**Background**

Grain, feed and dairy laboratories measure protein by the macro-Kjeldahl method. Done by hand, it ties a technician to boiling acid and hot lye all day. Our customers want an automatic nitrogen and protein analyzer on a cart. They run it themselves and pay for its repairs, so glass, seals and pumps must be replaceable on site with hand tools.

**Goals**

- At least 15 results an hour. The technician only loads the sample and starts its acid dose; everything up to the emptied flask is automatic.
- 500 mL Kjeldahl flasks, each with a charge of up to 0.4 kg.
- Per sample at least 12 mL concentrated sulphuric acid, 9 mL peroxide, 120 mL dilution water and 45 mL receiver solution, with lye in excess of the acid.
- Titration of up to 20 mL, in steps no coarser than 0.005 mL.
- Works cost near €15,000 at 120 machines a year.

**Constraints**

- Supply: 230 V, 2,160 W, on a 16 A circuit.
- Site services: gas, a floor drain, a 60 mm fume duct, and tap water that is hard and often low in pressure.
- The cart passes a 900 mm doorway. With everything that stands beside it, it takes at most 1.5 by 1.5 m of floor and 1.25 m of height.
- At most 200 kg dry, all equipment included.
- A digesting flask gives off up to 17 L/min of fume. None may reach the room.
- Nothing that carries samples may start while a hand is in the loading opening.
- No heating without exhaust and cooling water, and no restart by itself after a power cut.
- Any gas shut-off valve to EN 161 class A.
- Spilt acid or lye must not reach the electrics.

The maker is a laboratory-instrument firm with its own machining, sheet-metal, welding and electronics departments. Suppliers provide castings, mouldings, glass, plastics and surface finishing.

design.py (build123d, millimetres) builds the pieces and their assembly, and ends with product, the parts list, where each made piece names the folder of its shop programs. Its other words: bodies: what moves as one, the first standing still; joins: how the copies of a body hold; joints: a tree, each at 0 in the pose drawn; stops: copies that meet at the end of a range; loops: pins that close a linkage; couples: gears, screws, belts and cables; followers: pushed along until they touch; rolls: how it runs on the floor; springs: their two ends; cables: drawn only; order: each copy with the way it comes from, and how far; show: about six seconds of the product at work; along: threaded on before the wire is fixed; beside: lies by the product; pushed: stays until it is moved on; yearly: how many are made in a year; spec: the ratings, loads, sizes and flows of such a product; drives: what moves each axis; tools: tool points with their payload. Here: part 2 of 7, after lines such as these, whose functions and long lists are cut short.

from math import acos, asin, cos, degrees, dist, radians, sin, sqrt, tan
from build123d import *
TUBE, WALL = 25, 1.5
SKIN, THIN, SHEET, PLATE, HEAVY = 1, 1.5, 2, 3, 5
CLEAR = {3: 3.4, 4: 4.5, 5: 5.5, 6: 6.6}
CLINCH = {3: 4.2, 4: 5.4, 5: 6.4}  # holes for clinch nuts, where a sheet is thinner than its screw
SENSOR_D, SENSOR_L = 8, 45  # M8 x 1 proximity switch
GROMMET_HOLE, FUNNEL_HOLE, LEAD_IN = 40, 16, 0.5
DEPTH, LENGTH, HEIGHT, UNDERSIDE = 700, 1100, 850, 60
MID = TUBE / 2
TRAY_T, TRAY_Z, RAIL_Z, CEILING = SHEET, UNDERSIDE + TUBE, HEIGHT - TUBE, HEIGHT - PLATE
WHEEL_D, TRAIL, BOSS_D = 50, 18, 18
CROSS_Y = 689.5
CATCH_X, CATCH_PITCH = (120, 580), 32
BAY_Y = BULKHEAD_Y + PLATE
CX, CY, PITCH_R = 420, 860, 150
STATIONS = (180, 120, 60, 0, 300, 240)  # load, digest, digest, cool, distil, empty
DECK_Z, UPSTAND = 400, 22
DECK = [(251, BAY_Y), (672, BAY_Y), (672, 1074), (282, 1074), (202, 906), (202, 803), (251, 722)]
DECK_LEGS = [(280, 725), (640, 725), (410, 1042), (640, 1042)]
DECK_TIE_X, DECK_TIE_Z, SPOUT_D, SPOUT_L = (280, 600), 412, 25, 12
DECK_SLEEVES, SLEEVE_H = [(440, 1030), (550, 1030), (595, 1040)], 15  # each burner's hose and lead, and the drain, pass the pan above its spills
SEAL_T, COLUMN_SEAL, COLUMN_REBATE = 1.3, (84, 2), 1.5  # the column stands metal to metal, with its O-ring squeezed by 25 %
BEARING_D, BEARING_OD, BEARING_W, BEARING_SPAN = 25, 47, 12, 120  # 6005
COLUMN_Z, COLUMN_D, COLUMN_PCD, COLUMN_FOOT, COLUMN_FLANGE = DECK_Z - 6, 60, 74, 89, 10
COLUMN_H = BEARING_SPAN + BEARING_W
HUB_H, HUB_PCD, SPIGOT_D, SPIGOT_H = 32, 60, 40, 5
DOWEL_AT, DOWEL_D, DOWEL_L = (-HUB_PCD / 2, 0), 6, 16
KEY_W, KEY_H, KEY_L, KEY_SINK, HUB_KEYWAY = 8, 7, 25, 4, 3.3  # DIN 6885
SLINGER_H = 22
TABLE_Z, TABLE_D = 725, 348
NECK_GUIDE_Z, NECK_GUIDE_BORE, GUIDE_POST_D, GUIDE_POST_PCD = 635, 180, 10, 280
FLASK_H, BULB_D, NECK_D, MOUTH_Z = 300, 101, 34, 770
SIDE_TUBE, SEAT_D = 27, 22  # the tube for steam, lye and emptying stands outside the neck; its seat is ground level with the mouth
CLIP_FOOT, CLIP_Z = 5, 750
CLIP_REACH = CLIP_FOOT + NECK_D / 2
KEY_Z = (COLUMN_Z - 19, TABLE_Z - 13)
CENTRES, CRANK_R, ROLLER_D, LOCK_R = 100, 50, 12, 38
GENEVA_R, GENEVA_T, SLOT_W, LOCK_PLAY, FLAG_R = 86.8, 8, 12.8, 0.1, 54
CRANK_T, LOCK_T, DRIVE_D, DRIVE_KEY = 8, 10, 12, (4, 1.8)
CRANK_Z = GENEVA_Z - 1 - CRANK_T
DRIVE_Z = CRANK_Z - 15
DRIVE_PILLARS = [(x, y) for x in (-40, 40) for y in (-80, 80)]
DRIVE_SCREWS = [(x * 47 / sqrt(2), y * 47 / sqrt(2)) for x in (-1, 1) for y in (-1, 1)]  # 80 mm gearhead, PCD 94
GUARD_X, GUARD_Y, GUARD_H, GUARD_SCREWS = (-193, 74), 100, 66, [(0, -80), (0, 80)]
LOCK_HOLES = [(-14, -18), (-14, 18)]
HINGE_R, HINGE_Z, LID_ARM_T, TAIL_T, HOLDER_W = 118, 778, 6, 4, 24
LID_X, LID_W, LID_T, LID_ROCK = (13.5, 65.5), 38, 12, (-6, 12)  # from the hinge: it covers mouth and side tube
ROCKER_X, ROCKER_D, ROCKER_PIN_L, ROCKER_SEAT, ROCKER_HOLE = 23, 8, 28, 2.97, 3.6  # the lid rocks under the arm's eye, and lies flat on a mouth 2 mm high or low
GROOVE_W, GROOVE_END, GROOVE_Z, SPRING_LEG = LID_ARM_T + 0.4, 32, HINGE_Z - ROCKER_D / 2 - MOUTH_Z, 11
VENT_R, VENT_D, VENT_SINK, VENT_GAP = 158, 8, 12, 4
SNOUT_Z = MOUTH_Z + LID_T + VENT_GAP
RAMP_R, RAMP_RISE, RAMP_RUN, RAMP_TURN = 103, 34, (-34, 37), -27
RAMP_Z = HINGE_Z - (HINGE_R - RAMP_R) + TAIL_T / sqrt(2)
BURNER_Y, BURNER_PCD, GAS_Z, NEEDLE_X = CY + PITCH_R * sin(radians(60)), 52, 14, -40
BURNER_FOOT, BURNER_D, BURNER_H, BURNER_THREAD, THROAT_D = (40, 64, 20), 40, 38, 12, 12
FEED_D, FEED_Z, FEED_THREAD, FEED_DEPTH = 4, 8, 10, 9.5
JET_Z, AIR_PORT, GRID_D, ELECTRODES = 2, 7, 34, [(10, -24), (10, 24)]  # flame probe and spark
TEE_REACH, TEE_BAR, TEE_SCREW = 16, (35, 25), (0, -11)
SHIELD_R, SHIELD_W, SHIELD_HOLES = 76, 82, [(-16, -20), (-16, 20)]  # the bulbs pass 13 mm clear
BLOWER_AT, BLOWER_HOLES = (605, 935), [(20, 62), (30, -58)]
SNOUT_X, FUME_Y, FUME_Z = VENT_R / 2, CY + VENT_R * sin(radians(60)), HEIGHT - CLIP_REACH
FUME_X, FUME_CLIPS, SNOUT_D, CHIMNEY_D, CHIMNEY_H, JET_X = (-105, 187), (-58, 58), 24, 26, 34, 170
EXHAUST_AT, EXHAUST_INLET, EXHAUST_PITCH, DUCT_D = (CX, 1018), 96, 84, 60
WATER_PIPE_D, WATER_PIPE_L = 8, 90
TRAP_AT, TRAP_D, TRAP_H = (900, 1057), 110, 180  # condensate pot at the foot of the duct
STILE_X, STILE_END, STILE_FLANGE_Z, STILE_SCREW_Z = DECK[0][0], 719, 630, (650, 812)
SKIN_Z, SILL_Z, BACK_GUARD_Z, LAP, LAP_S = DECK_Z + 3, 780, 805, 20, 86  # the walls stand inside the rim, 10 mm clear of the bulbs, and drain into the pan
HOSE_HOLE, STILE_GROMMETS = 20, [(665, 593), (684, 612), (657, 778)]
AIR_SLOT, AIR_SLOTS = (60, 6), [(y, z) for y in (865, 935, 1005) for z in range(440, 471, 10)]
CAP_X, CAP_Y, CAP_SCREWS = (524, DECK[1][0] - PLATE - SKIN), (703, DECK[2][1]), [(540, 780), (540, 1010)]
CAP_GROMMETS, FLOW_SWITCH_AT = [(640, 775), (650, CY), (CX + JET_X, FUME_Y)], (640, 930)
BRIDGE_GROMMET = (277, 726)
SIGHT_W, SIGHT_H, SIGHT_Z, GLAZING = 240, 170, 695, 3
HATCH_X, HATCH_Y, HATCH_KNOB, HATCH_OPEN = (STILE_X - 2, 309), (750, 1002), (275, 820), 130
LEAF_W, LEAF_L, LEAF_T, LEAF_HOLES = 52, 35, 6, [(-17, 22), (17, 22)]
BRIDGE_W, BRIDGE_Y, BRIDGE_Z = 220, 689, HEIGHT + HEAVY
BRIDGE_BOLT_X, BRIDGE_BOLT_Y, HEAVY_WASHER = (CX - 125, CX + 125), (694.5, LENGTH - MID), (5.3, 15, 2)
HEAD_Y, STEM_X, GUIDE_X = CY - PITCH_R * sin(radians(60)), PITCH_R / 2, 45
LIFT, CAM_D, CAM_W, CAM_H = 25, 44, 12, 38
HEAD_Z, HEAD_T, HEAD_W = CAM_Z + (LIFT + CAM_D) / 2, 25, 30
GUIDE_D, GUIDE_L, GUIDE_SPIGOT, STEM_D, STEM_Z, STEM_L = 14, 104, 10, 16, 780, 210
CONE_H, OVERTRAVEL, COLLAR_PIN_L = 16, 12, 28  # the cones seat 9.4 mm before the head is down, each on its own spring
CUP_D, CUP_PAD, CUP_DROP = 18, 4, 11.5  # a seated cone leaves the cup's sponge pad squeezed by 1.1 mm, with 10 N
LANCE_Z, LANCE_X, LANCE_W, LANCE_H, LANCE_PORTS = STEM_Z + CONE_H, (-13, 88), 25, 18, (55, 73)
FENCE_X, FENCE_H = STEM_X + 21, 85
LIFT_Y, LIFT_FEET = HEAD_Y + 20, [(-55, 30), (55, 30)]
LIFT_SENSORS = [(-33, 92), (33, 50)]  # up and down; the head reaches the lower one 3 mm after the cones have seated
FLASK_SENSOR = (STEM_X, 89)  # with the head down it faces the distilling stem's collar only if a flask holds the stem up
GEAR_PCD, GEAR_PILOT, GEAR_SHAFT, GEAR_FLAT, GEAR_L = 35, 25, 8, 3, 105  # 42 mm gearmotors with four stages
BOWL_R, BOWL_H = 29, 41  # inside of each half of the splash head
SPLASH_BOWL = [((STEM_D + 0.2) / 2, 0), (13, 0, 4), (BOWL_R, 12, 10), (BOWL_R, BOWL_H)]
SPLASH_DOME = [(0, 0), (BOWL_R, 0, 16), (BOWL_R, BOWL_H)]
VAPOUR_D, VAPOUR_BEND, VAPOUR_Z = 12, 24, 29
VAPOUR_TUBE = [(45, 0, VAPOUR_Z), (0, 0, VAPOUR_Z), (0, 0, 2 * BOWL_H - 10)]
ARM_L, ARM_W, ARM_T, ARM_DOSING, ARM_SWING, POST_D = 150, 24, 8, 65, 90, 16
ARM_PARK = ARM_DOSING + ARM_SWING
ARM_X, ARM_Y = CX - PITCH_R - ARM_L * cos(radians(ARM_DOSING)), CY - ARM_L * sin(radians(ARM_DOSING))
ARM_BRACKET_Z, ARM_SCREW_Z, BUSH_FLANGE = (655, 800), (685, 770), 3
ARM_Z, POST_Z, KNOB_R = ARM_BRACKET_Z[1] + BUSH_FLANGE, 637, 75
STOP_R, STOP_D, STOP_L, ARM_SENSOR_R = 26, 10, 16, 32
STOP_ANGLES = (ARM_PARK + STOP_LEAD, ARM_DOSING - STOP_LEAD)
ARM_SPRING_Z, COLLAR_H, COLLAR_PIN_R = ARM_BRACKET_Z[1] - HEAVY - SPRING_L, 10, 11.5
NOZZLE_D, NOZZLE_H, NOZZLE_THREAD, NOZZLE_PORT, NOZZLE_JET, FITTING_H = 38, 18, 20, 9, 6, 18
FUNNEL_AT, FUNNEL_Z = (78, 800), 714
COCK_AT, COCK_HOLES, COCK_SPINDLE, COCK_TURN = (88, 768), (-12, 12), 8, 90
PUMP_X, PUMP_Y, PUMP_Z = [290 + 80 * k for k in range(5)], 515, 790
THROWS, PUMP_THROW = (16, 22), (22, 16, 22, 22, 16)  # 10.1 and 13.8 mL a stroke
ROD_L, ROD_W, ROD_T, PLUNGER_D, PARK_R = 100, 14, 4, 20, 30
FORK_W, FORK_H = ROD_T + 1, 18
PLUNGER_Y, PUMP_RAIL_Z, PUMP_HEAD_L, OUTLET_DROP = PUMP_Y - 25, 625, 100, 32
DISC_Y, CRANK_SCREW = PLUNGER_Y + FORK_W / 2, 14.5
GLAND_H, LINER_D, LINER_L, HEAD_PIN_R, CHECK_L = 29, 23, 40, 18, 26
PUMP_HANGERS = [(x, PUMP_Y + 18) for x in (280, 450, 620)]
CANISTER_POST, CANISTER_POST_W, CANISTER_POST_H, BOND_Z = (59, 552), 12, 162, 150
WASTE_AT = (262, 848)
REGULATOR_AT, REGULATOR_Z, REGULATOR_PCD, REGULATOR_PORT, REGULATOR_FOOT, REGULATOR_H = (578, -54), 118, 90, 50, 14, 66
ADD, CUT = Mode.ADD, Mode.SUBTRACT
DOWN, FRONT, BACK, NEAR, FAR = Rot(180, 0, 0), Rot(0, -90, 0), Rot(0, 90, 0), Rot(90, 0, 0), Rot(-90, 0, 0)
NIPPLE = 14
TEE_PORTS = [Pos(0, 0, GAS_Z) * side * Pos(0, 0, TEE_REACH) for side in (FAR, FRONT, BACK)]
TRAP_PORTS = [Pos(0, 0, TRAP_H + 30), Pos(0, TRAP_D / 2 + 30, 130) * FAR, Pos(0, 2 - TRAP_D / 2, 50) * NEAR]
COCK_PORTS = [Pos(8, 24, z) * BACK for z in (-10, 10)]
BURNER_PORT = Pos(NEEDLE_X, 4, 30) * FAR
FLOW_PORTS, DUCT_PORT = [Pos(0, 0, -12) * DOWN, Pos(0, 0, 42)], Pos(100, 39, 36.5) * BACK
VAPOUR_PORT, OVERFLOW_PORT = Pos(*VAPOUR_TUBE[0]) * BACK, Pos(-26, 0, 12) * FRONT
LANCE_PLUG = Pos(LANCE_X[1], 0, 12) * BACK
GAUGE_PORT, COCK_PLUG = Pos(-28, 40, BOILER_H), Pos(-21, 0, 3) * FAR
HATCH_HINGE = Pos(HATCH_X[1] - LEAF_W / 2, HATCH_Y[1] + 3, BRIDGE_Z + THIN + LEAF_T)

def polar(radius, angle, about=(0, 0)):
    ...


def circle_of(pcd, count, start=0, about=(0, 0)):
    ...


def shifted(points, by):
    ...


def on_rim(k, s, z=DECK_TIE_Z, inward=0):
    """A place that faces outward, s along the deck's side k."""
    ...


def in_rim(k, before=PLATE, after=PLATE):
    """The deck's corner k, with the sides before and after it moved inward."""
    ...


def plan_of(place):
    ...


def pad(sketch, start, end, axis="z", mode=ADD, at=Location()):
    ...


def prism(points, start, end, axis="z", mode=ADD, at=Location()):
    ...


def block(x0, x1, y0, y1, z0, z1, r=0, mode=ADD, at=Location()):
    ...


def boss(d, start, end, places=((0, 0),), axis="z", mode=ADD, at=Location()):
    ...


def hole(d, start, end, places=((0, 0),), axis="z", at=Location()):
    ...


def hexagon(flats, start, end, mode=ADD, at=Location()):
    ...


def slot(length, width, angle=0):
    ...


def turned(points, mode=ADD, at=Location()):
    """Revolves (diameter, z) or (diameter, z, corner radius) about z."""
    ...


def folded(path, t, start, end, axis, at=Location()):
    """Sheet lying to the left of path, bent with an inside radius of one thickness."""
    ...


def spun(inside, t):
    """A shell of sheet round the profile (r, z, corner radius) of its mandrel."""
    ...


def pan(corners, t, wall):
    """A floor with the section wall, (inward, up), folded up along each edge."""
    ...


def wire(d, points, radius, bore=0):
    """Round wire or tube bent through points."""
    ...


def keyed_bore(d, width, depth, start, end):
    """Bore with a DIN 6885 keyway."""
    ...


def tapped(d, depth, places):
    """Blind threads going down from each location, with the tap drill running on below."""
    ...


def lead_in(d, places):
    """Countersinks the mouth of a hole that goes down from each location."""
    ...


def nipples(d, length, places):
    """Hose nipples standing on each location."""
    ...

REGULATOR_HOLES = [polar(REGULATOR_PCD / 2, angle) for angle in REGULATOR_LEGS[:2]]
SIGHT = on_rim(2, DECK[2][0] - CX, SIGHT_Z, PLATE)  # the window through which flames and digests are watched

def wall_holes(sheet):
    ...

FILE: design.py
def make_canister_post():
    with BuildPart() as p:
        half = CANISTER_POST_W / 2
        block(-half, half, -half, half, 0, CANISTER_POST_H)
        hole(4, -half, half, [(0, BOND_Z)], "x")  # for the pump's bonding lead
    return p.part


def make_regulator_bracket():
    with BuildPart() as p:
        top, holes = REGULATOR_Z - REGULATOR_FOOT, shifted(REGULATOR_HOLES, REGULATOR_AT)
        folded([(0, UNDERSIDE + MID), (0, top), (-40, top)], PLATE, REGULATOR_AT[0] + 3, REGULATOR_AT[0] + 48, "x")
        hole(CLEAR[5], top - PLATE, top, holes)
    return p.part


def make_funnel_bracket():
    with BuildPart() as p:
        folded([(TUBE, HEIGHT - 5), (TUBE, 795), (60, FUNNEL_Z - SHEET), (98, FUNNEL_Z - SHEET)], SHEET, -15, 60, "y")
        hole(FUNNEL_HOLE, FUNNEL_Z - SHEET, FUNNEL_Z, [(FUNNEL_AT[0], 0)])
    return p.part


def make_castor_stem():
    with BuildPart() as p:
        boss(10, 0, 20)
        hexagon(17, -3, 0)
        turned([(0, -3), (8, -3), (8, -8), (10, -8), (10, -10), (0, -10)])
    return p.part


def make_castor_fork():
    with BuildPart() as p:
        axle = [(TRAIL, WHEEL_D / 2)]
        boss(WHEEL_D + 7, -17, 17, axle, "y")
        block(-20, 60, -17, 17, -5, 30, mode=CUT)
        boss(20, 36, UNDERSIDE - 3)
        hole(WHEEL_D + 3, -17, 17, axle, "y")
        prism([(-6, 45), (TRAIL, 8, 8), (TRAIL + 16, 47), (TRAIL, 53)], -4, 4, "y")
        hole(8.1, -4, 4, axle, "y")
        turned([(0, 57), (8.1, 57), (8.1, 52.1), (10.2, 52.1), (10.2, 49.8), (0, 49.8)], CUT)
    return p.part


def make_castor_wheel():
    with BuildPart() as p:
        for side in (NEAR, FAR):
            turned([(0, 0), (8, 0), (8, 4.2), (WHEEL_D, 4.2, 1), (WHEEL_D, 19, 3), (38, 19), (36, 17.5), (0, 19)], at=side)
    return p.part


def make_panel_catch():
    with BuildPart() as p:
        block(-21, 21, -8, 8, -3, 0, 3)
        block(-12, 12, -8, 8, -13, -3, 1)
        for y in (-8, 7):  # window of the magnet
            block(-8, 8, y, y + 1, -11, -6, mode=CUT)
        hole(3.2, -3, 0, circle_of(CATCH_PITCH, 2))
    return p.part


# Deck and index drive

def make_deck():
    with BuildPart() as p:  # with its rims and spout welded all round it is a tight pan; the threads through it are sealed with PTFE paste
        prism(shifted(DECK, (-CX, -CY)), 0, PLATE)
        hole(COLUMN_D + 0.3, 0, PLATE)
        hole(SENSOR_D, 0, PLATE, [(-FLAG_R, 0)])
        hole(CLEAR[6], 0, PLATE, circle_of(COLUMN_PCD, 4, 45) + shifted(DECK_LEGS, (-CX, -CY)) + shifted(DRIVE_PILLARS, (CENTRES, 0)))
        hole(SPOUT_D + 0.2, 0, PLATE, shifted([WASTE_AT], (-CX, -CY)))  # spills drain into the waste can
        hole(SPOUT_D + 0.2, 0, PLATE, shifted(DECK_SLEEVES, (-CX, -CY)))
        hole(CLINCH[4], 0, PLATE, shifted(shifted(BLOWER_HOLES, BLOWER_AT), (-CX, -CY)))
        for angle in STATIONS[1:3]:
            hole(CLINCH[4], 0, PLATE, circle_of(BURNER_PCD, 2, 0, polar(PITCH_R, angle)))
            hole(CLINCH[4], 0, PLATE, shifted(SHIELD_HOLES, (SHIELD_R, 0)), at=Rot(0, 0, angle))
    return p.part


def make_rear_rim():
    with BuildPart() as p:
        folded(DECK[:3], PLATE, DECK_Z, DECK_Z + UPSTAND, "z")
        hole(CLINCH[5], BAY_Y, BAY_Y + PLATE, [(x, DECK_TIE_Z) for x in DECK_TIE_X], "y")
        wall_holes("Rear deck rim")
    return p.part


def make_front_rim():
    with BuildPart() as p:
        folded([(DECK[2][0] - PLATE, DECK[2][1]), *DECK[3:], (DECK[0][0], BAY_Y + PLATE)], PLATE, DECK_Z, DECK_Z + UPSTAND, "z")
        wall_holes("Front deck rim")
    return p.part


def make_column():
    with BuildPart() as p:
        seat, top, foot = BEARING_OD - 0.02, COLUMN_H, DECK_Z - COLUMN_Z  # seats N7
        turned([(seat + 1, 0), (COLUMN_D - 2, 0), (COLUMN_D, 1), (COLUMN_D, foot), (COLUMN_SEAL[0], foot), (COLUMN_SEAL[0], foot + COLUMN_REBATE),
                (COLUMN_FOOT, foot + COLUMN_REBATE), (COLUMN_FOOT, foot + COLUMN_FLANGE), (COLUMN_D, foot + COLUMN_FLANGE),
                (COLUMN_D, top - 0.5), (COLUMN_D - 1, top), (seat + 1, top), (seat, top - 0.5), (seat, BEARING_SPAN), (42, BEARING_SPAN), (42, BEARING_W), (seat, BEARING_W), (seat, 0.5)])
        hole(6, foot, foot + COLUMN_FLANGE, circle_of(COLUMN_PCD, 4, 45))
    return p.part


def make_carousel_shaft():
    with BuildPart() as p:  # M20 x 1.5 at both ends; bearing seats k6, hub seats 0.03 under
        low, high, fit, seat = 1 - HUB_H - SPIGOT_H, TABLE_Z + SPIGOT_H - 1 - COLUMN_Z, BEARING_D - 0.03, BEARING_D + 0.01
        turned([(0, low - 14), (17, low - 14), (20, low - 12.5), (20, low - 3), (17.6, low - 3), (17.6, low), (fit - 1, low), (fit, low + 0.5), (fit, -1), (seat, 0),
                (seat, BEARING_W), (30, BEARING_W), (30, BEARING_SPAN), (seat, BEARING_SPAN), (seat, COLUMN_H), (fit, COLUMN_H + 1), (fit, high - 0.5), (fit - 1, high),
                (17.6, high), (17.6, high + 3), (20, high + 3), (20, high + 12.5), (17, high + 14), (0, high + 14)])
        for z in KEY_Z:
            pad(slot(KEY_L, KEY_W, 90), BEARING_D / 2 - KEY_SINK, BEARING_D, "x", CUT, Pos(0, 0, z - COLUMN_Z))
    return p.part


def make_key():
    with BuildPart() as p:
        pad(slot(KEY_L, KEY_W, 90), 0, KEY_H, "x")
    return p.part


def make_hub():
    with BuildPart() as p:
        top, spigot = HUB_H + SPIGOT_H, SPIGOT_D - 0.05
        turned([(26, 0), (32, 0), (32, 2), (42, 2), (44, 3), (44, HUB_H - 10), (73, HUB_H - 10), (74, HUB_H - 9.5), (74, HUB_H), (spigot, HUB_H), (spigot, top - 0.5),
                (spigot - 1, top), (26, top), (BEARING_D, top - 0.5), (BEARING_D, 0.5)])
        block(0, BEARING_D / 2 + HUB_KEYWAY, -KEY_W / 2, KEY_W / 2, 0, top, mode=CUT)
        hole(6, HUB_H - 10, HUB_H, circle_of(HUB_PCD, 4, 45))
        hole(DOWEL_D - 0.03, HUB_H - 10, HUB_H, [DOWEL_AT])
        lead_in(DOWEL_D - 0.03, [Pos(*DOWEL_AT, HUB_H)])
    return p.part


def make_slinger():
    with BuildPart() as p:
        turned([(25.2, 0), (32, 0), (32, 1), (48, 1), (48, 7), (78, 7), (78, 9), (32, SLINGER_H), (25.2, SLINGER_H)])
    return p.part


def make_v_ring():
    with BuildPart() as p:
        turned([(46.4, 7), (58, 7), (58, 3.5), (52, 2.8), (58, -0.2), (57, -0.9), (46.4, 1.5)])  # its free bore is 45; stretched on, its lip pressed on the column
    return p.part


def make_geneva_wheel():
    with BuildPart() as p:
        with BuildSketch():
            Circle(GENEVA_R)
            with PolarLocations(CENTRES, 6):
                Circle(LOCK_R + LOCK_PLAY, mode=CUT)
            with PolarLocations(CENTRES - 1, 6, 30):
                SlotCenterToCenter(2 * CRANK_R, SLOT_W, mode=CUT)
        extrude(amount=GENEVA_T)
        hole(SPIGOT_D, 0, GENEVA_T)
        hole(CLEAR[6], 0, GENEVA_T, circle_of(HUB_PCD, 4, 45))
        hole(DOWEL_D, 0, GENEVA_T, [DOWEL_AT])
        hole(5, 0, GENEVA_T, [(-FLAG_R, 0)])  # flag of flask one
    return p.part


def make_locking_disc():
    with BuildPart() as p:
        boss(2 * LOCK_R, 0, LOCK_T)
        hole(2 * GENEVA_R + 4.4, 0, LOCK_T, [(CENTRES, 0)])
        keyed_bore(DRIVE_D, *DRIVE_KEY, 0, LOCK_T)
        hole(7.5, 0, LOCK_T, LOCK_HOLES)
    return p.part


def make_index_crank():
    with BuildPart() as p:
        prism([(-16, -16, 12), (CRANK_R + 8, -8, 6), (CRANK_R + 8, 8, 6), (-16, 16, 12)], 0, CRANK_T)
        keyed_bore(DRIVE_D, *DRIVE_KEY, 0, CRANK_T)
        hole(4, 0, CRANK_T, [(CRANK_R, 0)])  # reamed H7 for the roller's stud
    return p.part


def make_roller():
    with BuildPart() as p:
        turned([(0, -11), (4, -11), (4, 0), (8, 0), (8, 1), (ROLLER_D, 1), (ROLLER_D, 9), (0, 9)])
        hexagon(2.5, 6, 9, CUT)
    return p.part


def make_drive_plate():
    with BuildPart() as p:
        block(-52, 64, -92, 92, 0, HEAVY, 10)
        hole(30.3, 0, HEAVY)
        hole(CLEAR[6], 0, HEAVY, DRIVE_PILLARS)
        hole(CLEAR[5], 0, HEAVY, DRIVE_SCREWS)
        hole(SENSOR_D, 0, HEAVY, [(CRANK_R, 0)])
        hole(4, 0, HEAVY, GUARD_SCREWS)
    return p.part


def make_drive_guard():
    with BuildPart() as p:  # comes off downward, over the motor
        front, back = GUARD_X
        pan([(front, -GUARD_Y), (back, -GUARD_Y), (back, GUARD_Y), (front, GUARD_Y)], SKIN, [(0, GUARD_H)])
        block(-43, 60, -65, 43, 0, SKIN, 3, CUT)
        hole(12, 0, SKIN, DRIVE_PILLARS)
        hole(CLEAR[4], 0, SKIN, GUARD_SCREWS)
    return p.part


def make_index_motor():
    with BuildPart() as p:
        block(-40, 40, -40, 40, -52, 0, 5)
        turned([(0, -52), (78, -52), (78, -130, 6), (0, -130)])
        block(-22, 22, -62, -30, -112, -66, 3)  # terminal box
        boss(30, 0, 4)
        hole(16.1, -14, 4)
        hole(5, -12, 0, DRIVE_SCREWS)
    return p.part


def make_index_shaft():
    with BuildPart() as p:
        seat = CRANK_Z - DRIVE_Z
        boss(16, -14, seat)
        boss(DRIVE_D - 0.02, seat, seat + 17.5)
        block(0, 7.5, -2, 2, seat + 1, seat + 17)
        hole(5, seat + 4, seat + 17.5)
    return p.part


# Carousel table, flasks and lids

def slotted_disc(t):
    """A disc with a slot for each neck, and holes for the posts that join two of them."""
    with BuildSketch(mode=Mode.PRIVATE) as disc:
        Circle(TABLE_D / 2)
        with PolarLocations(PITCH_R + 20, 6):
            SlotCenterToCenter(40, NECK_D + 1, mode=CUT)
    pad(disc.sketch, 0, t)
    hole(GUIDE_POST_D + 0.2, 0, t, circle_of(GUIDE_POST_PCD, 3, 30))


def make_table():
    with BuildPart() as p:
        slotted_disc(HEAVY)
        hole(50, 0, HEAVY, circle_of(170, 6, 30))
        hole(SPIGOT_D + 0.2, 0, HEAVY)
        hole(CLEAR[6], 0, HEAVY, circle_of(HUB_PCD, 4, 45))
        hole(DOWEL_D, 0, HEAVY, [DOWEL_AT])
    return p.part


def make_neck_guide():
    with BuildPart() as p:  # keeps a knocked flask from swinging in toward the heat shields
        slotted_disc(SHEET)
        hole(NECK_GUIDE_BORE, 0, SHEET)
    return p.part


def make_lid_holder():
    with BuildPart() as p:
        web, half, foot = PITCH_R - CLIP_REACH - HINGE_R, HOLDER_W / 2, TABLE_Z + HEAVY - HINGE_Z
        folded([(-9, -half), (web, -half), (web, half), (-9, half)], SHEET, foot, 7, "z")
        block(web - 2 * SHEET, web, -half, half, -20, 7, mode=CUT)
        hole(3.97, -half, half, axis="y")
        hole(CLINCH[3], web - SHEET, web, [(0, CLIP_Z - HINGE_Z)], "x")
    return p.part


def make_flask():
    with BuildPart() as p:
        centre, seat = BULB_D / 2 - FLASK_H, TABLE_Z + HEAVY - MOUTH_Z
        block(4, SIDE_TUBE - 3.7, -NECK_D / 2, NECK_D / 2, seat - 6, seat + 2, 2)  # tongue, which the plate's slot keeps pointing outward
        turned([(0, seat), (42, seat), (42, seat + 4), (NECK_D - 1, seat + 8), (0, seat + 8)])
        for wall, mode in ((0, ADD), (2, CUT)):
            boss(NECK_D - 2 * wall, centre, 0, mode=mode)
            with Locations((0, 0, centre)):
                Sphere(BULB_D / 2 - wall, rotation=(0, 0, 180), mode=mode)
        hole(8, centre, centre + BULB_D / 2, [(SIDE_TUBE, 0)])
        wire(9, [(SIDE_TUBE, 0, -3), (SIDE_TUBE, 0, centre - 5), (3, 0, 7 - FLASK_H)], 20, 6.4)
        turned([(6.4, 0), (SEAT_D, 0), (SEAT_D, -3), (6.4, -3)], at=Pos(SIDE_TUBE, 0))  # seat of the lid, and of the lance's cup
    return p.part


def make_lid_arm():
    with BuildPart() as p:
        half = LID_ARM_T / 2
        boss(13, -half, half, axis="y")
        block(0, ROCKER_X + 5, -half, half, -3, 3)
        boss(ROCKER_D, -half, half, [(ROCKER_X, 0)], "y")
        prism([(0, -TAIL_T / 2), (0, TAIL_T / 2), (-30, TAIL_T / 2, 1.5), (-30, -TAIL_T / 2, 1.5)], -half, half, "y", at=Rot(0, 45, 0))
        hole(6, -half, half, axis="y")
        hole(ROCKER_SEAT, -half, half, [(ROCKER_X, 0)], "y")
    return p.part


def make_lid():
    with BuildPart() as p:  # the arm lies in its groove and keeps it from turning
        block(*LID_X, -LID_W / 2, LID_W / 2, 0, LID_T, 12)
        pad(slot(GROOVE_END, GROOVE_W), GROOVE_Z, LID_T, mode=CUT, at=Pos(GROOVE_END / 2, 0))
        hole(ROCKER_HOLE, -LID_W / 2, LID_W / 2, [(ROCKER_X, HINGE_Z - MOUTH_Z)], "y")
        # Fume leaves by the vent, straight up into a snout, and the dilution water runs in through it
        turned([(0, 0), (VENT_D, 0), (VENT_D, LID_T - (VENT_SINK - VENT_D) / 2), (VENT_SINK, LID_T), (0, LID_T)], CUT, Pos(VENT_R - HINGE_R, 0))
    return p.part


def make_bush(bore, seat, length, flange, high):
    with BuildPart() as p:
        turned([(bore, -length), (seat - 0.6, -length), (seat, 0.5 - length), (seat, 0), (flange, 0), (flange, high), (bore, high)])
    return p.part


def make_lid_spring(angle):
    with BuildPart() as p:
        turned([(9.2, 3.4), (10.8, 3.4), (10.8, 9.4), (9.2, 9.4)], at=FAR)
        wire(0.6, [(5, 8.7, 0.5), (7.65, 8.7, -24)], 0)
        wire(0.6, [tuple((Rot(0, -angle, 0) * Pos(q)).position) for q in ((0.3, 4.3, 5), (SPRING_LEG, 4.3, 3.3), (SPRING_LEG, -3, 3.3))], 1)
    return p.part


def make_ramp():
    with BuildPart() as p:
        boss(2 * RAMP_R, 0, HEIGHT - RAMP_Z)
        hole(2 * (RAMP_R - THIN), 0, HEIGHT - RAMP_Z)
        prism([(RAMP_RUN[0], 0), (RAMP_R, 0), (RAMP_R + 1, RAMP_RISE), (RAMP_RUN[1], RAMP_RISE)], -RAMP_R, RAMP_R, "x", CUT)
    return p.part

# Digestion and cooling

def make_burner():
    with BuildPart() as p:  # Meker burner: the jet draws air through the ports, and the mixture burns above the grid. Spigot M12 x 1
        top, seat = BURNER_H, BURNER_H - PLATE
        turned([(6, -8), (BURNER_THREAD - 2, -8), (BURNER_THREAD, -7), (BURNER_THREAD, -2), (BURNER_THREAD - 1.6, -2), (BURNER_THREAD - 1.6, 0), (20, 0), (20, 14),
                (BURNER_D, 28), (BURNER_D, top), (GRID_D, top), (GRID_D, seat), (GRID_D - 3, seat), (GRID_D - 3, 30), (THROAT_D, 14), (THROAT_D, JET_Z), (6, JET_Z)])
        hole(AIR_PORT, -BURNER_D / 2, BURNER_D / 2, [(0, AIR_PORT)], "y")
    return p.part


def make_burner_foot():
    with BuildPart() as p:
        width, length, high = BURNER_FOOT
        block(-width / 2, width / 2, -length / 2, length / 2, 0, high)
        tapped(BURNER_THREAD, FEED_DEPTH, [Pos(0, 0, high)])
        tapped(FEED_THREAD, FEED_DEPTH, [Pos(-width / 2, 0, FEED_Z) * FRONT])
        hole(FEED_D, -width / 2, 0, [(0, FEED_Z)], "x")
        hole(CLEAR[4], 0, high, circle_of(BURNER_PCD, 2, 90))
        hole(6, 0, high, ELECTRODES)
    return p.part


def make_burner_grid():
    with BuildPart() as p:  # its holes are too fine for the flame to strike back
        boss(GRID_D - 0.4, 0, THIN)
        hole(2, 0, THIN, [(0, 0), *[q for ring in range(1, 5) for q in circle_of(7.2 * ring, 6 * ring)]])
    return p.part


def make_gas_jet():
    with BuildPart() as p:
        boss(6, -6, 0)
        hexagon(7, 0, 4)
        turned([(0, -6), (3.5, -6), (3.5, 1), (0.7, 2.5), (0.7, 4), (0, 4)], CUT)
    return p.part


def make_needle_valve():
    with BuildPart() as p:
        face, z = -BURNER_FOOT[0] / 2, FEED_Z
        turned([(0, 2), (13, 2), (13, 38), (6, 38), (6, 42), (15, 42), (15, 48), (0, 48)], at=Pos(NEEDLE_X, 0) * Rot(0, 0, 180))
        boss(10, NEEDLE_X, face + 8, [(0, z)], "x")
        hexagon(13, 0, 6, at=Pos(face, 0, z) * FRONT)
        nipples(8, NIPPLE, [BURNER_PORT])
        hole(8, z - 3, 34, [(NEEDLE_X, 0)])
        hole(5, NEEDLE_X, face + 8, [(0, z)], "x")
    return p.part


def make_electrode():
    with BuildPart() as p:
        turned([(0, -8), (6, -8), (6, 0), (5, 0), (5, 34), (0, 34)])
        hexagon(8, 0, 4)
        wire(2, [(0, 0, 33), (0, 0, BURNER_H + 5), (-11, 0, BURNER_H + 5)], 3)
    return p.part


def make_burner_tee():
    with BuildPart() as p:  # ports M10 x 1
        block(-TEE_REACH, TEE_REACH, TEE_REACH - TEE_BAR[0], TEE_REACH, 0, TEE_BAR[1])
        tapped(10, 11, TEE_PORTS)
        hole(6, 0, TEE_BAR[1], [TEE_SCREW])
    return p.part


def make_hose_nipple():
    with BuildPart() as p:
        turned([(0, -8), (10, -8), (10, 0), (8, 0), (8, NIPPLE - 4), (9, NIPPLE - 4), (7.5, NIPPLE), (0, NIPPLE)])
        hexagon(12, 0, 3)
        hole(5, -8, NIPPLE)
    return p.part


def make_heat_shield():
    with BuildPart() as p:
        folded([(-24, 0), (0, 0), (0, 200)], PLATE, -28, 28, "y")
        prism([(-SHIELD_W / 2, 16, 4), (SHIELD_W / 2, 16, 4), (SHIELD_W / 2, 220, 8), (-SHIELD_W / 2, 220, 8)], -PLATE, 0, "x")
        hole(CLEAR[4], 0, PLATE, SHIELD_HOLES)
    return p.part


def make_blower():
    with BuildPart() as p:
        prism([(8, 70, 6), (18, -66, 6), (40, -66, 6), (30, 70, 6)], 0, 3)
        block(16, 32, -30, 30, 3, 8)
        turned([(0, 8), (108, 8), (108, 52, 5), (0, 52)])
        block(-55, -15, -95, 0, 8, 48, 3)
        block(-55, -15, -95, -55, 48, 60, 3)
        hole(100, 11, 49)
        block(-52, -18, -92, -10, 11, 45, mode=CUT)
        block(-52, -18, -92, -58, 45, 60, mode=CUT)
        boss(56, 11, 44)  # motor and impeller
        hole(9, 49, 52, circle_of(60, 12) + circle_of(30, 6))
        hole(CLEAR[4], 0, 3, BLOWER_HOLES)
    return p.part


def make_fume_collector():
    # A snout stands over each digesting flask's vent. The chimney ends in the exhaust fan's inlet, whose 40 Pa draw 50 L/min through each snout,
    # three times the 17 L/min that a flask gives off. The snouts end above the floor, from which the water jet washes the condensate to the drain.
    with BuildPart() as p:
        snouts = circle_of(2 * SNOUT_X, 2)
        for wall, mode in ((0, ADD), (2, CUT)):
            start, end, d = FUME_X[0] + wall, FUME_X[1] - wall, NECK_D - 2 * wall
            turned([(0, start), (d, start, 8 - wall), (d, end, 8 - wall), (0, end)], mode, BACK * Rot(0, 0, 90))
            boss(CHIMNEY_D - 2 * wall, 0, CHIMNEY_H, mode=mode)
        boss(SNOUT_D, SNOUT_Z - FUME_Z, -6, snouts)
        hole(SNOUT_D - 4, SNOUT_Z - FUME_Z, 0, snouts)
        hole(8, -NECK_D, NECK_D, [(JET_X, 0)])
        turned([(6, 40), (10, 40), (10, 5), (4, -10), (2, -10), (6, 5)], at=Pos(JET_X, 0))  # nozzle
        turned([(7, -14), (10, -14), (10, -70), (7.5, -70), (4, -32), (4, -19)], at=Pos(JET_X, 0))  # throat
    return p.part


def make_exhaust_fan():
    with BuildPart() as p:  # it also empties the guard, so that room air flows in at the slots and through the open hatch
        block(-52, 52, -52, 52, 0, 8, 6)
        turned([(0, 6), (140, 6), (140, 67), (0, 67)])
        boss(DUCT_D, -100, 0, at=DUCT_PORT)
        block(-25, 25, -92, -60, 12, 50, 3)  # terminals and draught switch
        hole(134, 9, 64)
        hole(EXHAUST_INLET, 0, 9)
        hole(DUCT_D - 6, -100, 0, at=DUCT_PORT)
        boss(100, 30, 64)  # motor and impeller
        hole(4, 0, 8, circle_of(EXHAUST_PITCH * sqrt(2), 4, 45))
    return p.part


def make_condensate_trap():
    with BuildPart() as p:  # its drain dips into the condensate, which seals it against the fume
        inlet, outlet, drain = TRAP_PORTS
        boss(TRAP_D, 0, TRAP_H)
        for port in (inlet, outlet):
            boss(DUCT_D, -45, 0, at=port)
            hole(DUCT_D - 6, -45, 0, at=port)
        hole(TRAP_D - 6, 3, TRAP_H - 3)
        hole(9, -5, 5, at=drain)
        wire(10, [tuple((drain * Pos(0, y, z)).position) for y, z in ((0, NIPPLE), (0, -16), (-40, -16))], 10, 7)
    return p.part


def make_flow_switch():
    with BuildPart() as p:  # the water lifts a piston with a magnet
        turned([(0, -12), (16, -12), (16, 0), (22, 0), (22, 42, 2), (0, 42)])
        hexagon(24, 0, 8)
        block(-18, -8, -6, 6, 12, 38, 2)  # reed contact
        nipples(8, NIPPLE, FLOW_PORTS)
        hole(5, -12, 42)
    return p.part


# Guard

def make_guard_stile():
    with BuildPart() as p:
        x, top, notch = STILE_X - SKIN, CEILING - 1, (CROSS_Y - MID - 4, CROSS_Y + MID + 1)
        folded([(x, BAY_Y + LAP), (x, BAY_Y), (x + LAP, BAY_Y)], SKIN, STILE_FLANGE_Z, top, "z")
        prism([(BAY_Y + 3, SKIN_Z), (STILE_END, SKIN_Z), (STILE_END, SILL_Z + 3), (HATCH_Y[0] + 8, SILL_Z + 3, 3), (HATCH_Y[0] + 8, top, 3), (notch[1], top),
               (notch[1], RAIL_Z - 1), (notch[0], RAIL_Z - 1), (notch[0], top), (BAY_Y + 3, top)], x, STILE_X, "x")
        hole(HOSE_HOLE, x, STILE_X, STILE_GROMMETS, "x")
        wall_holes("Guard stile")
    return p.part


def make_front_guard():
    with BuildPart() as p:  # unscrewed and lifted out for changing a flask or setting a burner
        flange = in_rim(6, after=-2 * SKIN)
        folded([plan_of(on_rim(3, LAP_S, inward=PLATE)), in_rim(4), in_rim(5), flange, (flange[0], CROSS_Y + MID + 1)], SKIN, SKIN_Z, SILL_Z, "z")
        block(0, 50, 0, UPSTAND + 2, -10, 30, mode=CUT, at=on_rim(5, 82, DECK_Z))  # the flange passes over the rim
        wall_holes("Front guard")
    return p.part


def sight(margin, start, end, mode=ADD, at=Location()):
    x, y = SIGHT_W / 2 + margin, SIGHT_H / 2 + margin
    block(-x, x, -y, y, start, end, 40 + margin, mode, at)


def make_sight_glass():
    with BuildPart() as p:
        sight(-GLAZING, -(GLAZING + SKIN) / 2, (GLAZING - SKIN) / 2)
    return p.part


def make_glazing_gasket():
    with BuildPart() as p:
        sight(0, -SKIN, 0)
        for start in (0, -SKIN - GLAZING):
            sight(GLAZING, start, start + GLAZING)
        sight(-3 * GLAZING, -SKIN - GLAZING, GLAZING, CUT)
        sight(-GLAZING, -(GLAZING + SKIN) / 2, (GLAZING - SKIN) / 2, CUT)
    return p.part


def make_end_guard():
    with BuildPart() as p:
        lapped = PLATE + SKIN
        x, y = in_rim(2, before=lapped)
        folded([(x, y - LAP), (x, y), in_rim(3, after=lapped), plan_of(on_rim(3, LAP_S + LAP, inward=lapped))], SKIN, SKIN_Z, HEIGHT - 1, "z")
        block(-6, 2 * LAP, 0, HEIGHT - SILL_Z, -10, 0, mode=CUT, at=on_rim(3, LAP_S, SILL_Z))  # for the hatch
        sight(0, -SKIN, 0, CUT, SIGHT)
        wall_holes("End guard")
    return p.part


def make_back_guard():
    with BuildPart() as p:
        x, near, far = CAP_X[1], BAY_Y + 2 * PLATE, CAP_Y[1] - PLATE
        prism([(near, SKIN_Z, 2), (far, SKIN_Z, 2), (far, BACK_GUARD_Z, 2), (near, BACK_GUARD_Z, 2)], x, x + SKIN, "x")
        for y, z in AIR_SLOTS:  # for blower and burners, below the bulbs
            pad(slot(*AIR_SLOT), x, x + SKIN, "x", CUT, Pos(0, y, z))
        wall_holes("Back guard")
    return p.part


def make_guard_roof():
    with BuildPart() as p:
        (front, back), (near, far), top = CAP_X, CAP_Y, BRIDGE_Z + SKIN
        folded([(back, BACK_GUARD_Z - LAP), (back, top), (front, top)], SKIN, near, far - LAP - HEAVY, "y")
        block(front, back - 3, near, far, BRIDGE_Z, top)
        hole(HOSE_HOLE, BRIDGE_Z, top, CAP_GROMMETS)
        hole(16.3, BRIDGE_Z, top, [FLOW_SWITCH_AT, (CX + VENT_R, CY)])
        hole(CLEAR[5], BRIDGE_Z, top, CAP_SCREWS)
        wall_holes("Guard roof")
    return p.part


def make_hatch():
    with BuildPart() as p:
        (apron, back), (near, far), sill, top = HATCH_X, HATCH_Y, SILL_Z + 1, BRIDGE_Z + THIN
        tip = plan_of(on_rim(3, LAP_S + LAP / 2))
        folded([(apron - 6, sill), (apron, sill), (apron, sill + LAP)], THIN, near, tip[1], "y")
        folded([(apron, sill + 5), (apron, BRIDGE_Z), (back, BRIDGE_Z)], THIN, near, far, "y")
        prism([(apron - 5, near), (apron - 5, tip[1]), (*tip, 3), (*DECK[4], 6), (*DECK[5], 6), (apron - 12, near, 3)], sill, sill + THIN)
        hole(CLINCH[4], BRIDGE_Z, top, [plan_of(HATCH_HINGE * Pos(x, -y)) for x, y in LEAF_HOLES])
        hole(CLINCH[5], BRIDGE_Z, top, [HATCH_KNOB])
    return p.part


def make_hinge_switch():
    with BuildPart() as p:
        half, foot, stop = LEAF_W / 2, -LEAF_T - THIN, polar(16, 180 - HATCH_OPEN)
        block(-half, half, 0, LEAF_L, foot, 0)
        boss(2 * LEAF_T, -half, half, axis="x")
        block(-10, 10, -7, 7, foot, 7, mode=CUT)
        prism([(7, 0), (LEAF_L, 0), (LEAF_L, stop[1]), stop, polar(8, 180 - HATCH_OPEN)], -9, 9, "x")  # contacts; the open hatch leans on their case
        boss(6, -10, 10, axis="x")
        hole(CLEAR[4], foot, 0, LEAF_HOLES)
    return p.part


def make_hinge_leaf():
    with BuildPart() as p:
        block(-LEAF_W / 2, LEAF_W / 2, -LEAF_L, -7, -LEAF_T, 0)
        block(-9.8, 9.8, -7, 0, -LEAF_T, 0)
        boss(2 * LEAF_T, -9.8, 9.8, axis="x")
        hole(6.1, -10, 10, axis="x")
        hole(CLEAR[4], -LEAF_T, 0, [(x, -y) for x, y in LEAF_HOLES])
    return p.part


# Distillation coupling

def make_bridge():
    with BuildPart() as p:
        near, far, ear = BRIDGE_Y - CY, LENGTH - 3 - CY, BRIDGE_BOLT_X[1] - CX + 10
        block(-BRIDGE_W / 2, BRIDGE_W / 2, near, far, 0, HEAVY)
        for y in (near, far - 20):
            block(-ear, ear, y, y + 20, 0, HEAVY, 6)
        front = STILE_X - CX  # a wing before and behind the hatch
        block(front, 0, near, HATCH_Y[0] + 8 - CY, 0, HEAVY, 3)
        prism([(0, HATCH_Y[1] + 1 - CY), (0, far - 10), (-ear, far - 10), (front, HATCH_Y[1] + 28 - CY), (front, HATCH_Y[1] + 1 - CY, 3)], 0, HEAVY)
        for x, y in [(VENT_R, 0), *shifted(CAP_SCREWS, (-CX, -CY))]:  # lugs for the water pipe over the cooling station, and for the roof
            block(0, x + 12, y - 12, y + 12, 0, HEAVY, 8)
        hole(WATER_PIPE_D + 0.2, 0, HEAVY, [(VENT_R, 0)])
        hole(3, 0, HEAVY, [(x, FUME_Y - CY) for x in FUME_CLIPS])
        for d, places in ((GROMMET_HOLE, [BRIDGE_GROMMET]), (EXHAUST_INLET, [EXHAUST_AT]), (CLEAR[4], circle_of(EXHAUST_PITCH * sqrt(2), 4, 45, EXHAUST_AT)),
                          (4, shifted(LEAF_HOLES, plan_of(HATCH_HINGE)) + CAP_SCREWS)):
            hole(d, 0, HEAVY, shifted(places, (-CX, -CY)))
        hole(STEM_D + 3, 0, HEAVY, circle_of(2 * STEM_X, 2, 0, (0, HEAD_Y - CY)))
        hole(GUIDE_SPIGOT, 0, HEAVY, circle_of(2 * GUIDE_X, 2, 0, (0, HEAD_Y - CY)))
        hole(5, 0, HEAVY, [(x - CX, y - CY) for x in BRIDGE_BOLT_X for y in BRIDGE_BOLT_Y] + shifted(LIFT_FEET, (0, LIFT_Y - CY)))
    return p.part


def make_guide_rod():
    with BuildPart() as p:
        spigot = GUIDE_SPIGOT - 0.03
        turned([(0, -4.5), (spigot - 0.6, -4.5), (spigot, -4.2), (spigot, 0), (GUIDE_D, 0), (GUIDE_D, GUIDE_L - 1), (GUIDE_D - 2, GUIDE_L), (0, GUIDE_L)])
        tapped(6, 13, [Pos(0, 0, -4.5) * DOWN])
    return p.part


def make_lift_bracket():
    with BuildPart() as p:
        folded([(0, 104), (0, 0), (40, 0)], PLATE, -FENCE_X, FENCE_X, "x")
        hole(GEAR_PILOT + 0.3, 0, PLATE, [(0, CAM_H)], "y")
        hole(CLEAR[4], 0, PLATE, circle_of(GEAR_PCD, 4, 45, (0, CAM_H)), "y")
        hole(SENSOR_D, 0, PLATE, [*LIFT_SENSORS, FLASK_SENSOR], "y")
        hole(CLEAR[5], 0, PLATE, LIFT_FEET)
    return p.part


def make_gearmotor():
    with BuildPart() as p:
        turned([(0, -GEAR_L), (38, -GEAR_L, 2), (38, -53), (42, -53), (42, 0), (GEAR_PILOT, 0), (GEAR_PILOT, 2), (8.1, 2), (8.1, -10), (0, -10)])
        hole(4, -8, 0, circle_of(GEAR_PCD, 4, 45))
        block(-5, 5, 17, 24, 4 - GEAR_L, 14 - GEAR_L)  # keyed two-pole socket
    return p.part


def make_gearmotor_shaft():
    with BuildPart() as p:
        boss(GEAR_SHAFT - 0.02, -10, 22)
        block(-4, 4, -5, -GEAR_FLAT, 4, 22, mode=CUT)
    return p.part


def make_lift_cam():
    with BuildPart() as p:
        turned([(0, 0), (CAM_D - 1, 0), (CAM_D, 0.5), (CAM_D, CAM_W - 0.5), (CAM_D - 1, CAM_W), (0, CAM_W)])
        hole(GEAR_SHAFT, 0, CAM_W, [(0, -LIFT / 2)])
        hole(4, -CAM_D / 2, -LIFT / 2, [(0, CAM_W / 2)], "y")
    return p.part


def make_cam_guard():
    with BuildPart() as p:  # with the lift bracket it forms a well, which the head closes at every height
        y = HEAD_W / 2 + 4
        folded([(-FENCE_X, y), (-FENCE_X, -y), (FENCE_X, -y), (FENCE_X, y)], THIN, 0, FENCE_H, "z")
    return p.part


def make_coupling_head():
    with BuildPart() as p:  # lifts the stems by their collars; they slide in it, with play to find the flasks
        block(-STEM_X - 17, STEM_X + 17, -HEAD_W / 2, HEAD_W / 2, 0, HEAD_T)
        for d, x in ((18, GUIDE_X), (STEM_D + 0.3, STEM_X), (2.97, STEM_X - COLLAR_PIN_R)):
            hole(d, 0, HEAD_T, circle_of(2 * x, 2))
            lead_in(d, [Pos(*q, HEAD_T) for q in circle_of(2 * x, 2)])
    return p.part


def make_cone():
    with BuildPart() as p:
        turned([(STEM_D - 2, 0), (25, 0), (NECK_D, 10), (NECK_D, CONE_H), (STEM_D - 2, CONE_H)])  # 24 degrees a side, so that it lets go of the flask
    return p.part


def make_lance_cup():
    with BuildPart() as p:
        back = CUP_PAD - CUP_DROP
        turned([(5, 8), (10, 8), (10, 0), (CUP_D + 1, 0), (CUP_D + 1, back), (CUP_D, back), (CUP_D, -CUP_DROP, 1), (5, -CUP_DROP)])
    return p.part


def make_lance():
    with BuildPart() as p:  # leads two hoses to the cup on the flask's side tube; ports M10 x 1
        reach = LANCE_X[1] - SIDE_TUBE
        block(*LANCE_X, -LANCE_W / 2, LANCE_W / 2, 0, LANCE_H)
        hole(STEM_D + 0.1, 0, LANCE_H)
        lead_in(STEM_D + 0.1, [Pos(0, 0, LANCE_H)])
        hole(5, 0, LANCE_W / 2, [(0, LANCE_H / 2)], "y")
        tapped(10, 9.5, [Pos(x, 0) * DOWN for x in (SIDE_TUBE, *LANCE_PORTS)])
        turned([(0, 0), (6, 0), (6, -8), (5, -8), (5, -reach), (0, -reach - 1.5)], CUT, LANCE_PLUG)
    return p.part


def make_splash_head():
    with BuildPart() as p:  # the vapour leaves by a tube that opens under the dome; spray runs back down the stem into the flask
        spun(SPLASH_BOWL, SKIN)
        hole(VAPOUR_D + 0.2, 0, 2 * BOWL_R, [(0, VAPOUR_Z)], "x")
    return p.part


def make_splash_dome():
    with BuildPart() as p:
        spun(SPLASH_DOME, SKIN)
    return p.part


def make_vapour_tube():
    with BuildPart() as p:
        wire(VAPOUR_D, [tuple(Vector(q) - Vector(VAPOUR_TUBE[0])) for q in VAPOUR_TUBE], VAPOUR_BEND, VAPOUR_D - 2 * WALL)
    return p.part


def make_overflow_elbow():
    with BuildPart() as p:  # vents the flask while it is emptied, and takes surplus rinse water to the canister
        end, z = OVERFLOW_PORT.position.X, OVERFLOW_PORT.position.Z
        turned([(STEM_D, -16), (26, -16), (26, 2), (22, 4), (22, 22, 3), (0, 22), (0, 18), (12, 18), (12, 0), (STEM_D, 0)])
        boss(9, end, -8, [(0, z)], "x")
        hole(6.5, end, 0, [(0, z)], "x")
    return p.part


# Dispenser arm

def make_arm_bracket():
    with BuildPart() as p:
        low, high = ARM_BRACKET_Z
        folded([(22, high), (BAY_Y - ARM_Y, high), (BAY_Y - ARM_Y, low), (22, low)], HEAVY, -40, 40, "x")
        hole(20, low, high)
        prism([(40, 4), (40, 22), (28, 22)], low, high, mode=CUT)  # clears the guard
        hole(STOP_D + 0.2, high - HEAVY, high, [polar(STOP_R, a) for a in STOP_ANGLES])
        hole(SENSOR_D, high - HEAVY, high, [polar(-ARM_SENSOR_R, angle) for angle in (ARM_DOSING, ARM_PARK)])
        hole(5, BAY_Y - ARM_Y, BAY_Y - ARM_Y + HEAVY, [(0, z) for z in ARM_SCREW_Z], "y")
    return p.part


def make_arm():
    with BuildPart() as p:
        pad(slot(ARM_L + ARM_W, ARM_W), 0, ARM_T, at=Pos(ARM_L / 2, 0))
        boss(2 * POST_D + 1, 0, ARM_T, [(0, 0), (ARM_L, 0)])
        block(-ARM_SENSOR_R - 6, 0, -6, 6, 0, ARM_T, 3)  # flag for the two switches
        hole(POST_D + 0.2, 0, ARM_T)
        hole(NOZZLE_THREAD + 0.4, 0, ARM_T, [(ARM_L, 0)])
        hole(5, 0, ARM_T, [(KNOB_R, 0)])
    return p.part


def make_nozzle():
    with BuildPart() as p:  # shank M20 x 1.5; two separate passages, each with an M10 x 1 port for a tube fitting
        ports = circle_of(2 * NOZZLE_PORT, 2, 90)
        turned([(0, -22), (17, -22), (NOZZLE_THREAD, -20.5), (NOZZLE_THREAD, -3), (17.6, -3), (17.6, 0), (NOZZLE_D, 0), (NOZZLE_D, NOZZLE_H - 1),
                (NOZZLE_D - 2, NOZZLE_H), (0, NOZZLE_H)])
        tapped(10, 9.5, [Pos(*q, NOZZLE_H) for q in ports])
        hole(2.5, -22, NOZZLE_H, circle_of(2 * NOZZLE_JET, 2, 90))
    return p.part


def make_tube_fitting():
    with BuildPart() as p:
        boss(10, -8, FITTING_H)
        hexagon(14, 0, 5)
        hexagon(12, 8, FITTING_H)
        hole(4, -8, FITTING_H)
    return p.part


def make_collar():
    with BuildPart() as p:
        turned([(POST_D + 0.1, 0), (29, 0), (30, 0.5), (30, COLLAR_H - 0.5), (29, COLLAR_H), (POST_D + 0.1, COLLAR_H)])
        hole(4, -15, 0, [(0, COLLAR_H / 2)], "x")
        hole(3.2, 0, COLLAR_H, [(COLLAR_PIN_R, 0)])  # on a stem it slides on a pin, which keeps the lance aimed
    return p.part


def make_arm_knob():
    with BuildPart() as p:
        turned([(0, -8), (5, -8), (5, 0), (10, 0), (9, 10), (20, 16, 4), (18, 26, 5), (0, 26)])
    return p.part


def make_funnel():
    with BuildPart() as p:
        turned([(7, -32), (9, -32), (10, -8), (10, 2), (80, 68), (77, 68), (7, 2.5)])
    return p.part


def make_rinse_cock():
    with BuildPart() as p:
        block(-10, 10, 0, 34, -15, 18, 2)
        prism(circle_of(35, 8, 22.5), 17, 35, at=COCK_PLUG)
        hexagon(17, 12, 17, at=COCK_PLUG)  # cap of the plug's spring
        boss(24, 35, 38, at=COCK_PLUG)
        block(-14, 14, -14, 14, 38, 42, 4, at=COCK_PLUG)  # bonnet, with its bolts and gland nut
        boss(5, 33, 44, circle_of(29, 4, 45), at=COCK_PLUG)
        hexagon(14, 42, 47, at=COCK_PLUG)
        side = COCK_PLUG * Pos(-16, 0, 26) * FRONT
        boss(12, 0, 2, at=side)  # blanked side port
        hexagon(8, 2, 6, at=side)
        hole(COCK_SPINDLE, 25, 47, at=COCK_PLUG)
        hole(4, 0, 11, [(0, z) for z in COCK_HOLES], "y")
        nipples(6, NIPPLE, COCK_PORTS)
    return p.part


def make_cock_lever():
    with BuildPart() as p:
        turned([(0, 25), (COCK_SPINDLE - 0.1, 25), (COCK_SPINDLE - 0.1, 47), (14, 47), (14, 55, 1), (0, 55)])
        hexagon(8, 55, 58)
        wire(5, [(0, 0, 51), (-20, 0, 51), (-7, 70, 51)], 5)
    return p.part


# Dosing pumps

def make_pump_panel():
    with BuildPart() as p:
        folded([(-52, PUMP_RAIL_Z), (PLATE, PUMP_RAIL_Z), (PLATE, CEILING - PLATE), (30, CEILING - PLATE)], PLATE, PUMP_X[0] - 40, PUMP_X[-1] + 40, "x")
        hole(GEAR_PILOT + 0.3, 0, PLATE, [(x, PUMP_Z) for x in PUMP_X], "y")
        hole(CLEAR[4], 0, PLATE, [q for x in PUMP_X for q in circle_of(GEAR_PCD, 4, 45, (x, PUMP_Z))], "y")
        hole(SENSOR_D, 0, PLATE, [(x, PUMP_Z - PARK_R) for x in PUMP_X], "y")
        hole(28.4, PUMP_RAIL_Z, PUMP_RAIL_Z + PLATE, [(x, PLUNGER_Y - PUMP_Y) for x in PUMP_X])
        hole(2.97, PUMP_RAIL_Z, PUMP_RAIL_Z + PLATE, [(x, PLUNGER_Y - PUMP_Y - HEAD_PIN_R) for x in PUMP_X])
        hole(CLINCH[5], CEILING - PLATE, CEILING, shifted(PUMP_HANGERS, (0, -PUMP_Y)))
    return p.part


def make_pump_crank():
    with BuildPart() as p:
        turned([(GEAR_SHAFT, 0), (73, 0), (74, -0.5), (74, -6.5), (73, -7), (22, -7), (22, -20), (21, -20.5), (GEAR_SHAFT, -20.5)])
        hole(4, -7, 0, [(0, r) for r in THROWS])
        hole(10, -7, 0, [(0, -PARK_R)])  # window for the park switch
        hole(4, 0, 11, [(0, -CRANK_SCREW)], "y")  # set screw, on top when parked
    return p.part


def make_crank_pin():
    with BuildPart() as p:
        turned([(0, -7), (4, -7), (4, 0), (4.96, 0), (4.96, 5), (9, 5), (9, 9), (0, 9)])
        hexagon(2.5, 6.5, 9, CUT)
    return p.part


def make_pump_rod():
    with BuildPart() as p:
        pad(slot(ROD_L + ROD_W, ROD_W, 90), 0, ROD_T, at=Pos(0, -ROD_L / 2))
        hole(5, 0, ROD_T)
        hole(6.05, 0, ROD_T, [(0, -ROD_L)])
    return p.part


def make_plunger():
    with BuildPart() as p:  # turned under size for 0.025 mm of PTFE, which keeps the acid off the steel
        d, top = PLUNGER_D - 0.1, FORK_H / 2
        turned([(0, -115), (d - 2, -115), (d, -112), (d, top - 1), (d - 2, top), (0, top)])
        block(-d, d, -FORK_W / 2, FORK_W / 2, -top, top, mode=CUT)  # the rod pushes on the axis
        hole(5.97, -d, d, axis="y")
        lead_in(5.97, [Pos(0, d / 2) * FAR])
    return p.part


def make_pump_gland():
    with BuildPart() as p:  # M28 x 1.5; carries the plunger's liner and clamps the head to the panel
        lip, floor = PLUNGER_D + 0.4, GLAND_H - LINER_L
        turned([(lip, -17), (25, -17), (25, -12), (28, -10.5), (28, -3), (25.8, -3), (25.8, 0), (38, 0), (38, GLAND_H - 1), (36, GLAND_H), (LINER_D + 1, GLAND_H),
                (LINER_D, GLAND_H - 0.5), (LINER_D, floor), (lip, floor)])
        hole(3.5, 0, GLAND_H, circle_of(32.4, 2))  # for a pin spanner
    return p.part


def make_pump_head():
    with BuildPart() as p:  # ports M10 x 1
        end = -PUMP_HEAD_L
        turned([(28, 0), (43, 0), (44, -0.5), (44, end + 2), (40, end), (10, end), (10, end + 10), (9, end + 10), (9, end + 24), (21, end + 24), (21, -17.4), (24.2, -17.4),
                (24.2, -14), (26.5, -14), (26.5, -10), (28, -10)])
        hole(10, -22, 0, [(0, -OUTLET_DROP)], "y")
        turned([(0, 0), (3.2, 0), (3.2, -6), (0, -7)], CUT, Pos(0, HEAD_PIN_R))  # a pin in the panel clocks the outlet
    return p.part


def make_o_ring(bore, cord):
    with BuildPart() as p:
        Torus((bore + cord) / 2, cord / 2)
    return p.part


def make_suction_valve():
    with BuildPart() as p:
        turned([(3, -8), (10, -8), (10, 0), (13, 0), (13, 12), (6.5, 14), (6.5, 20), (4.5, 21), (4.5, CHECK_L), (3, CHECK_L)])
        hexagon(14, 0, 6)
        hole(3, 0, 6)
    return p.part


def make_aeration_valve():
    with BuildPart() as p:  # lets air into the condenser when the steam stops, long before the 1.7 kPa that would lift the receiver
        turned([(0, -8), (10, -8), (10, 0), (13, 0), (13, 6), (24, 9), (24, 22, 3), (0, 22)])
        hexagon(14, 0, 6)
        hole(6, -8, 22)
    return p.part


def make_compression_valve():
    with BuildPart() as p:
        turned([(0, -8), (10, -8), (10, 0), (13, 0), (13, 16), (9, 16), (9, CHECK_L), (0, CHECK_L)])
        hexagon(14, 0, 6)
        hexagon(12, 18, CHECK_L)
        hole(4, -8, CHECK_L)
    return p.part
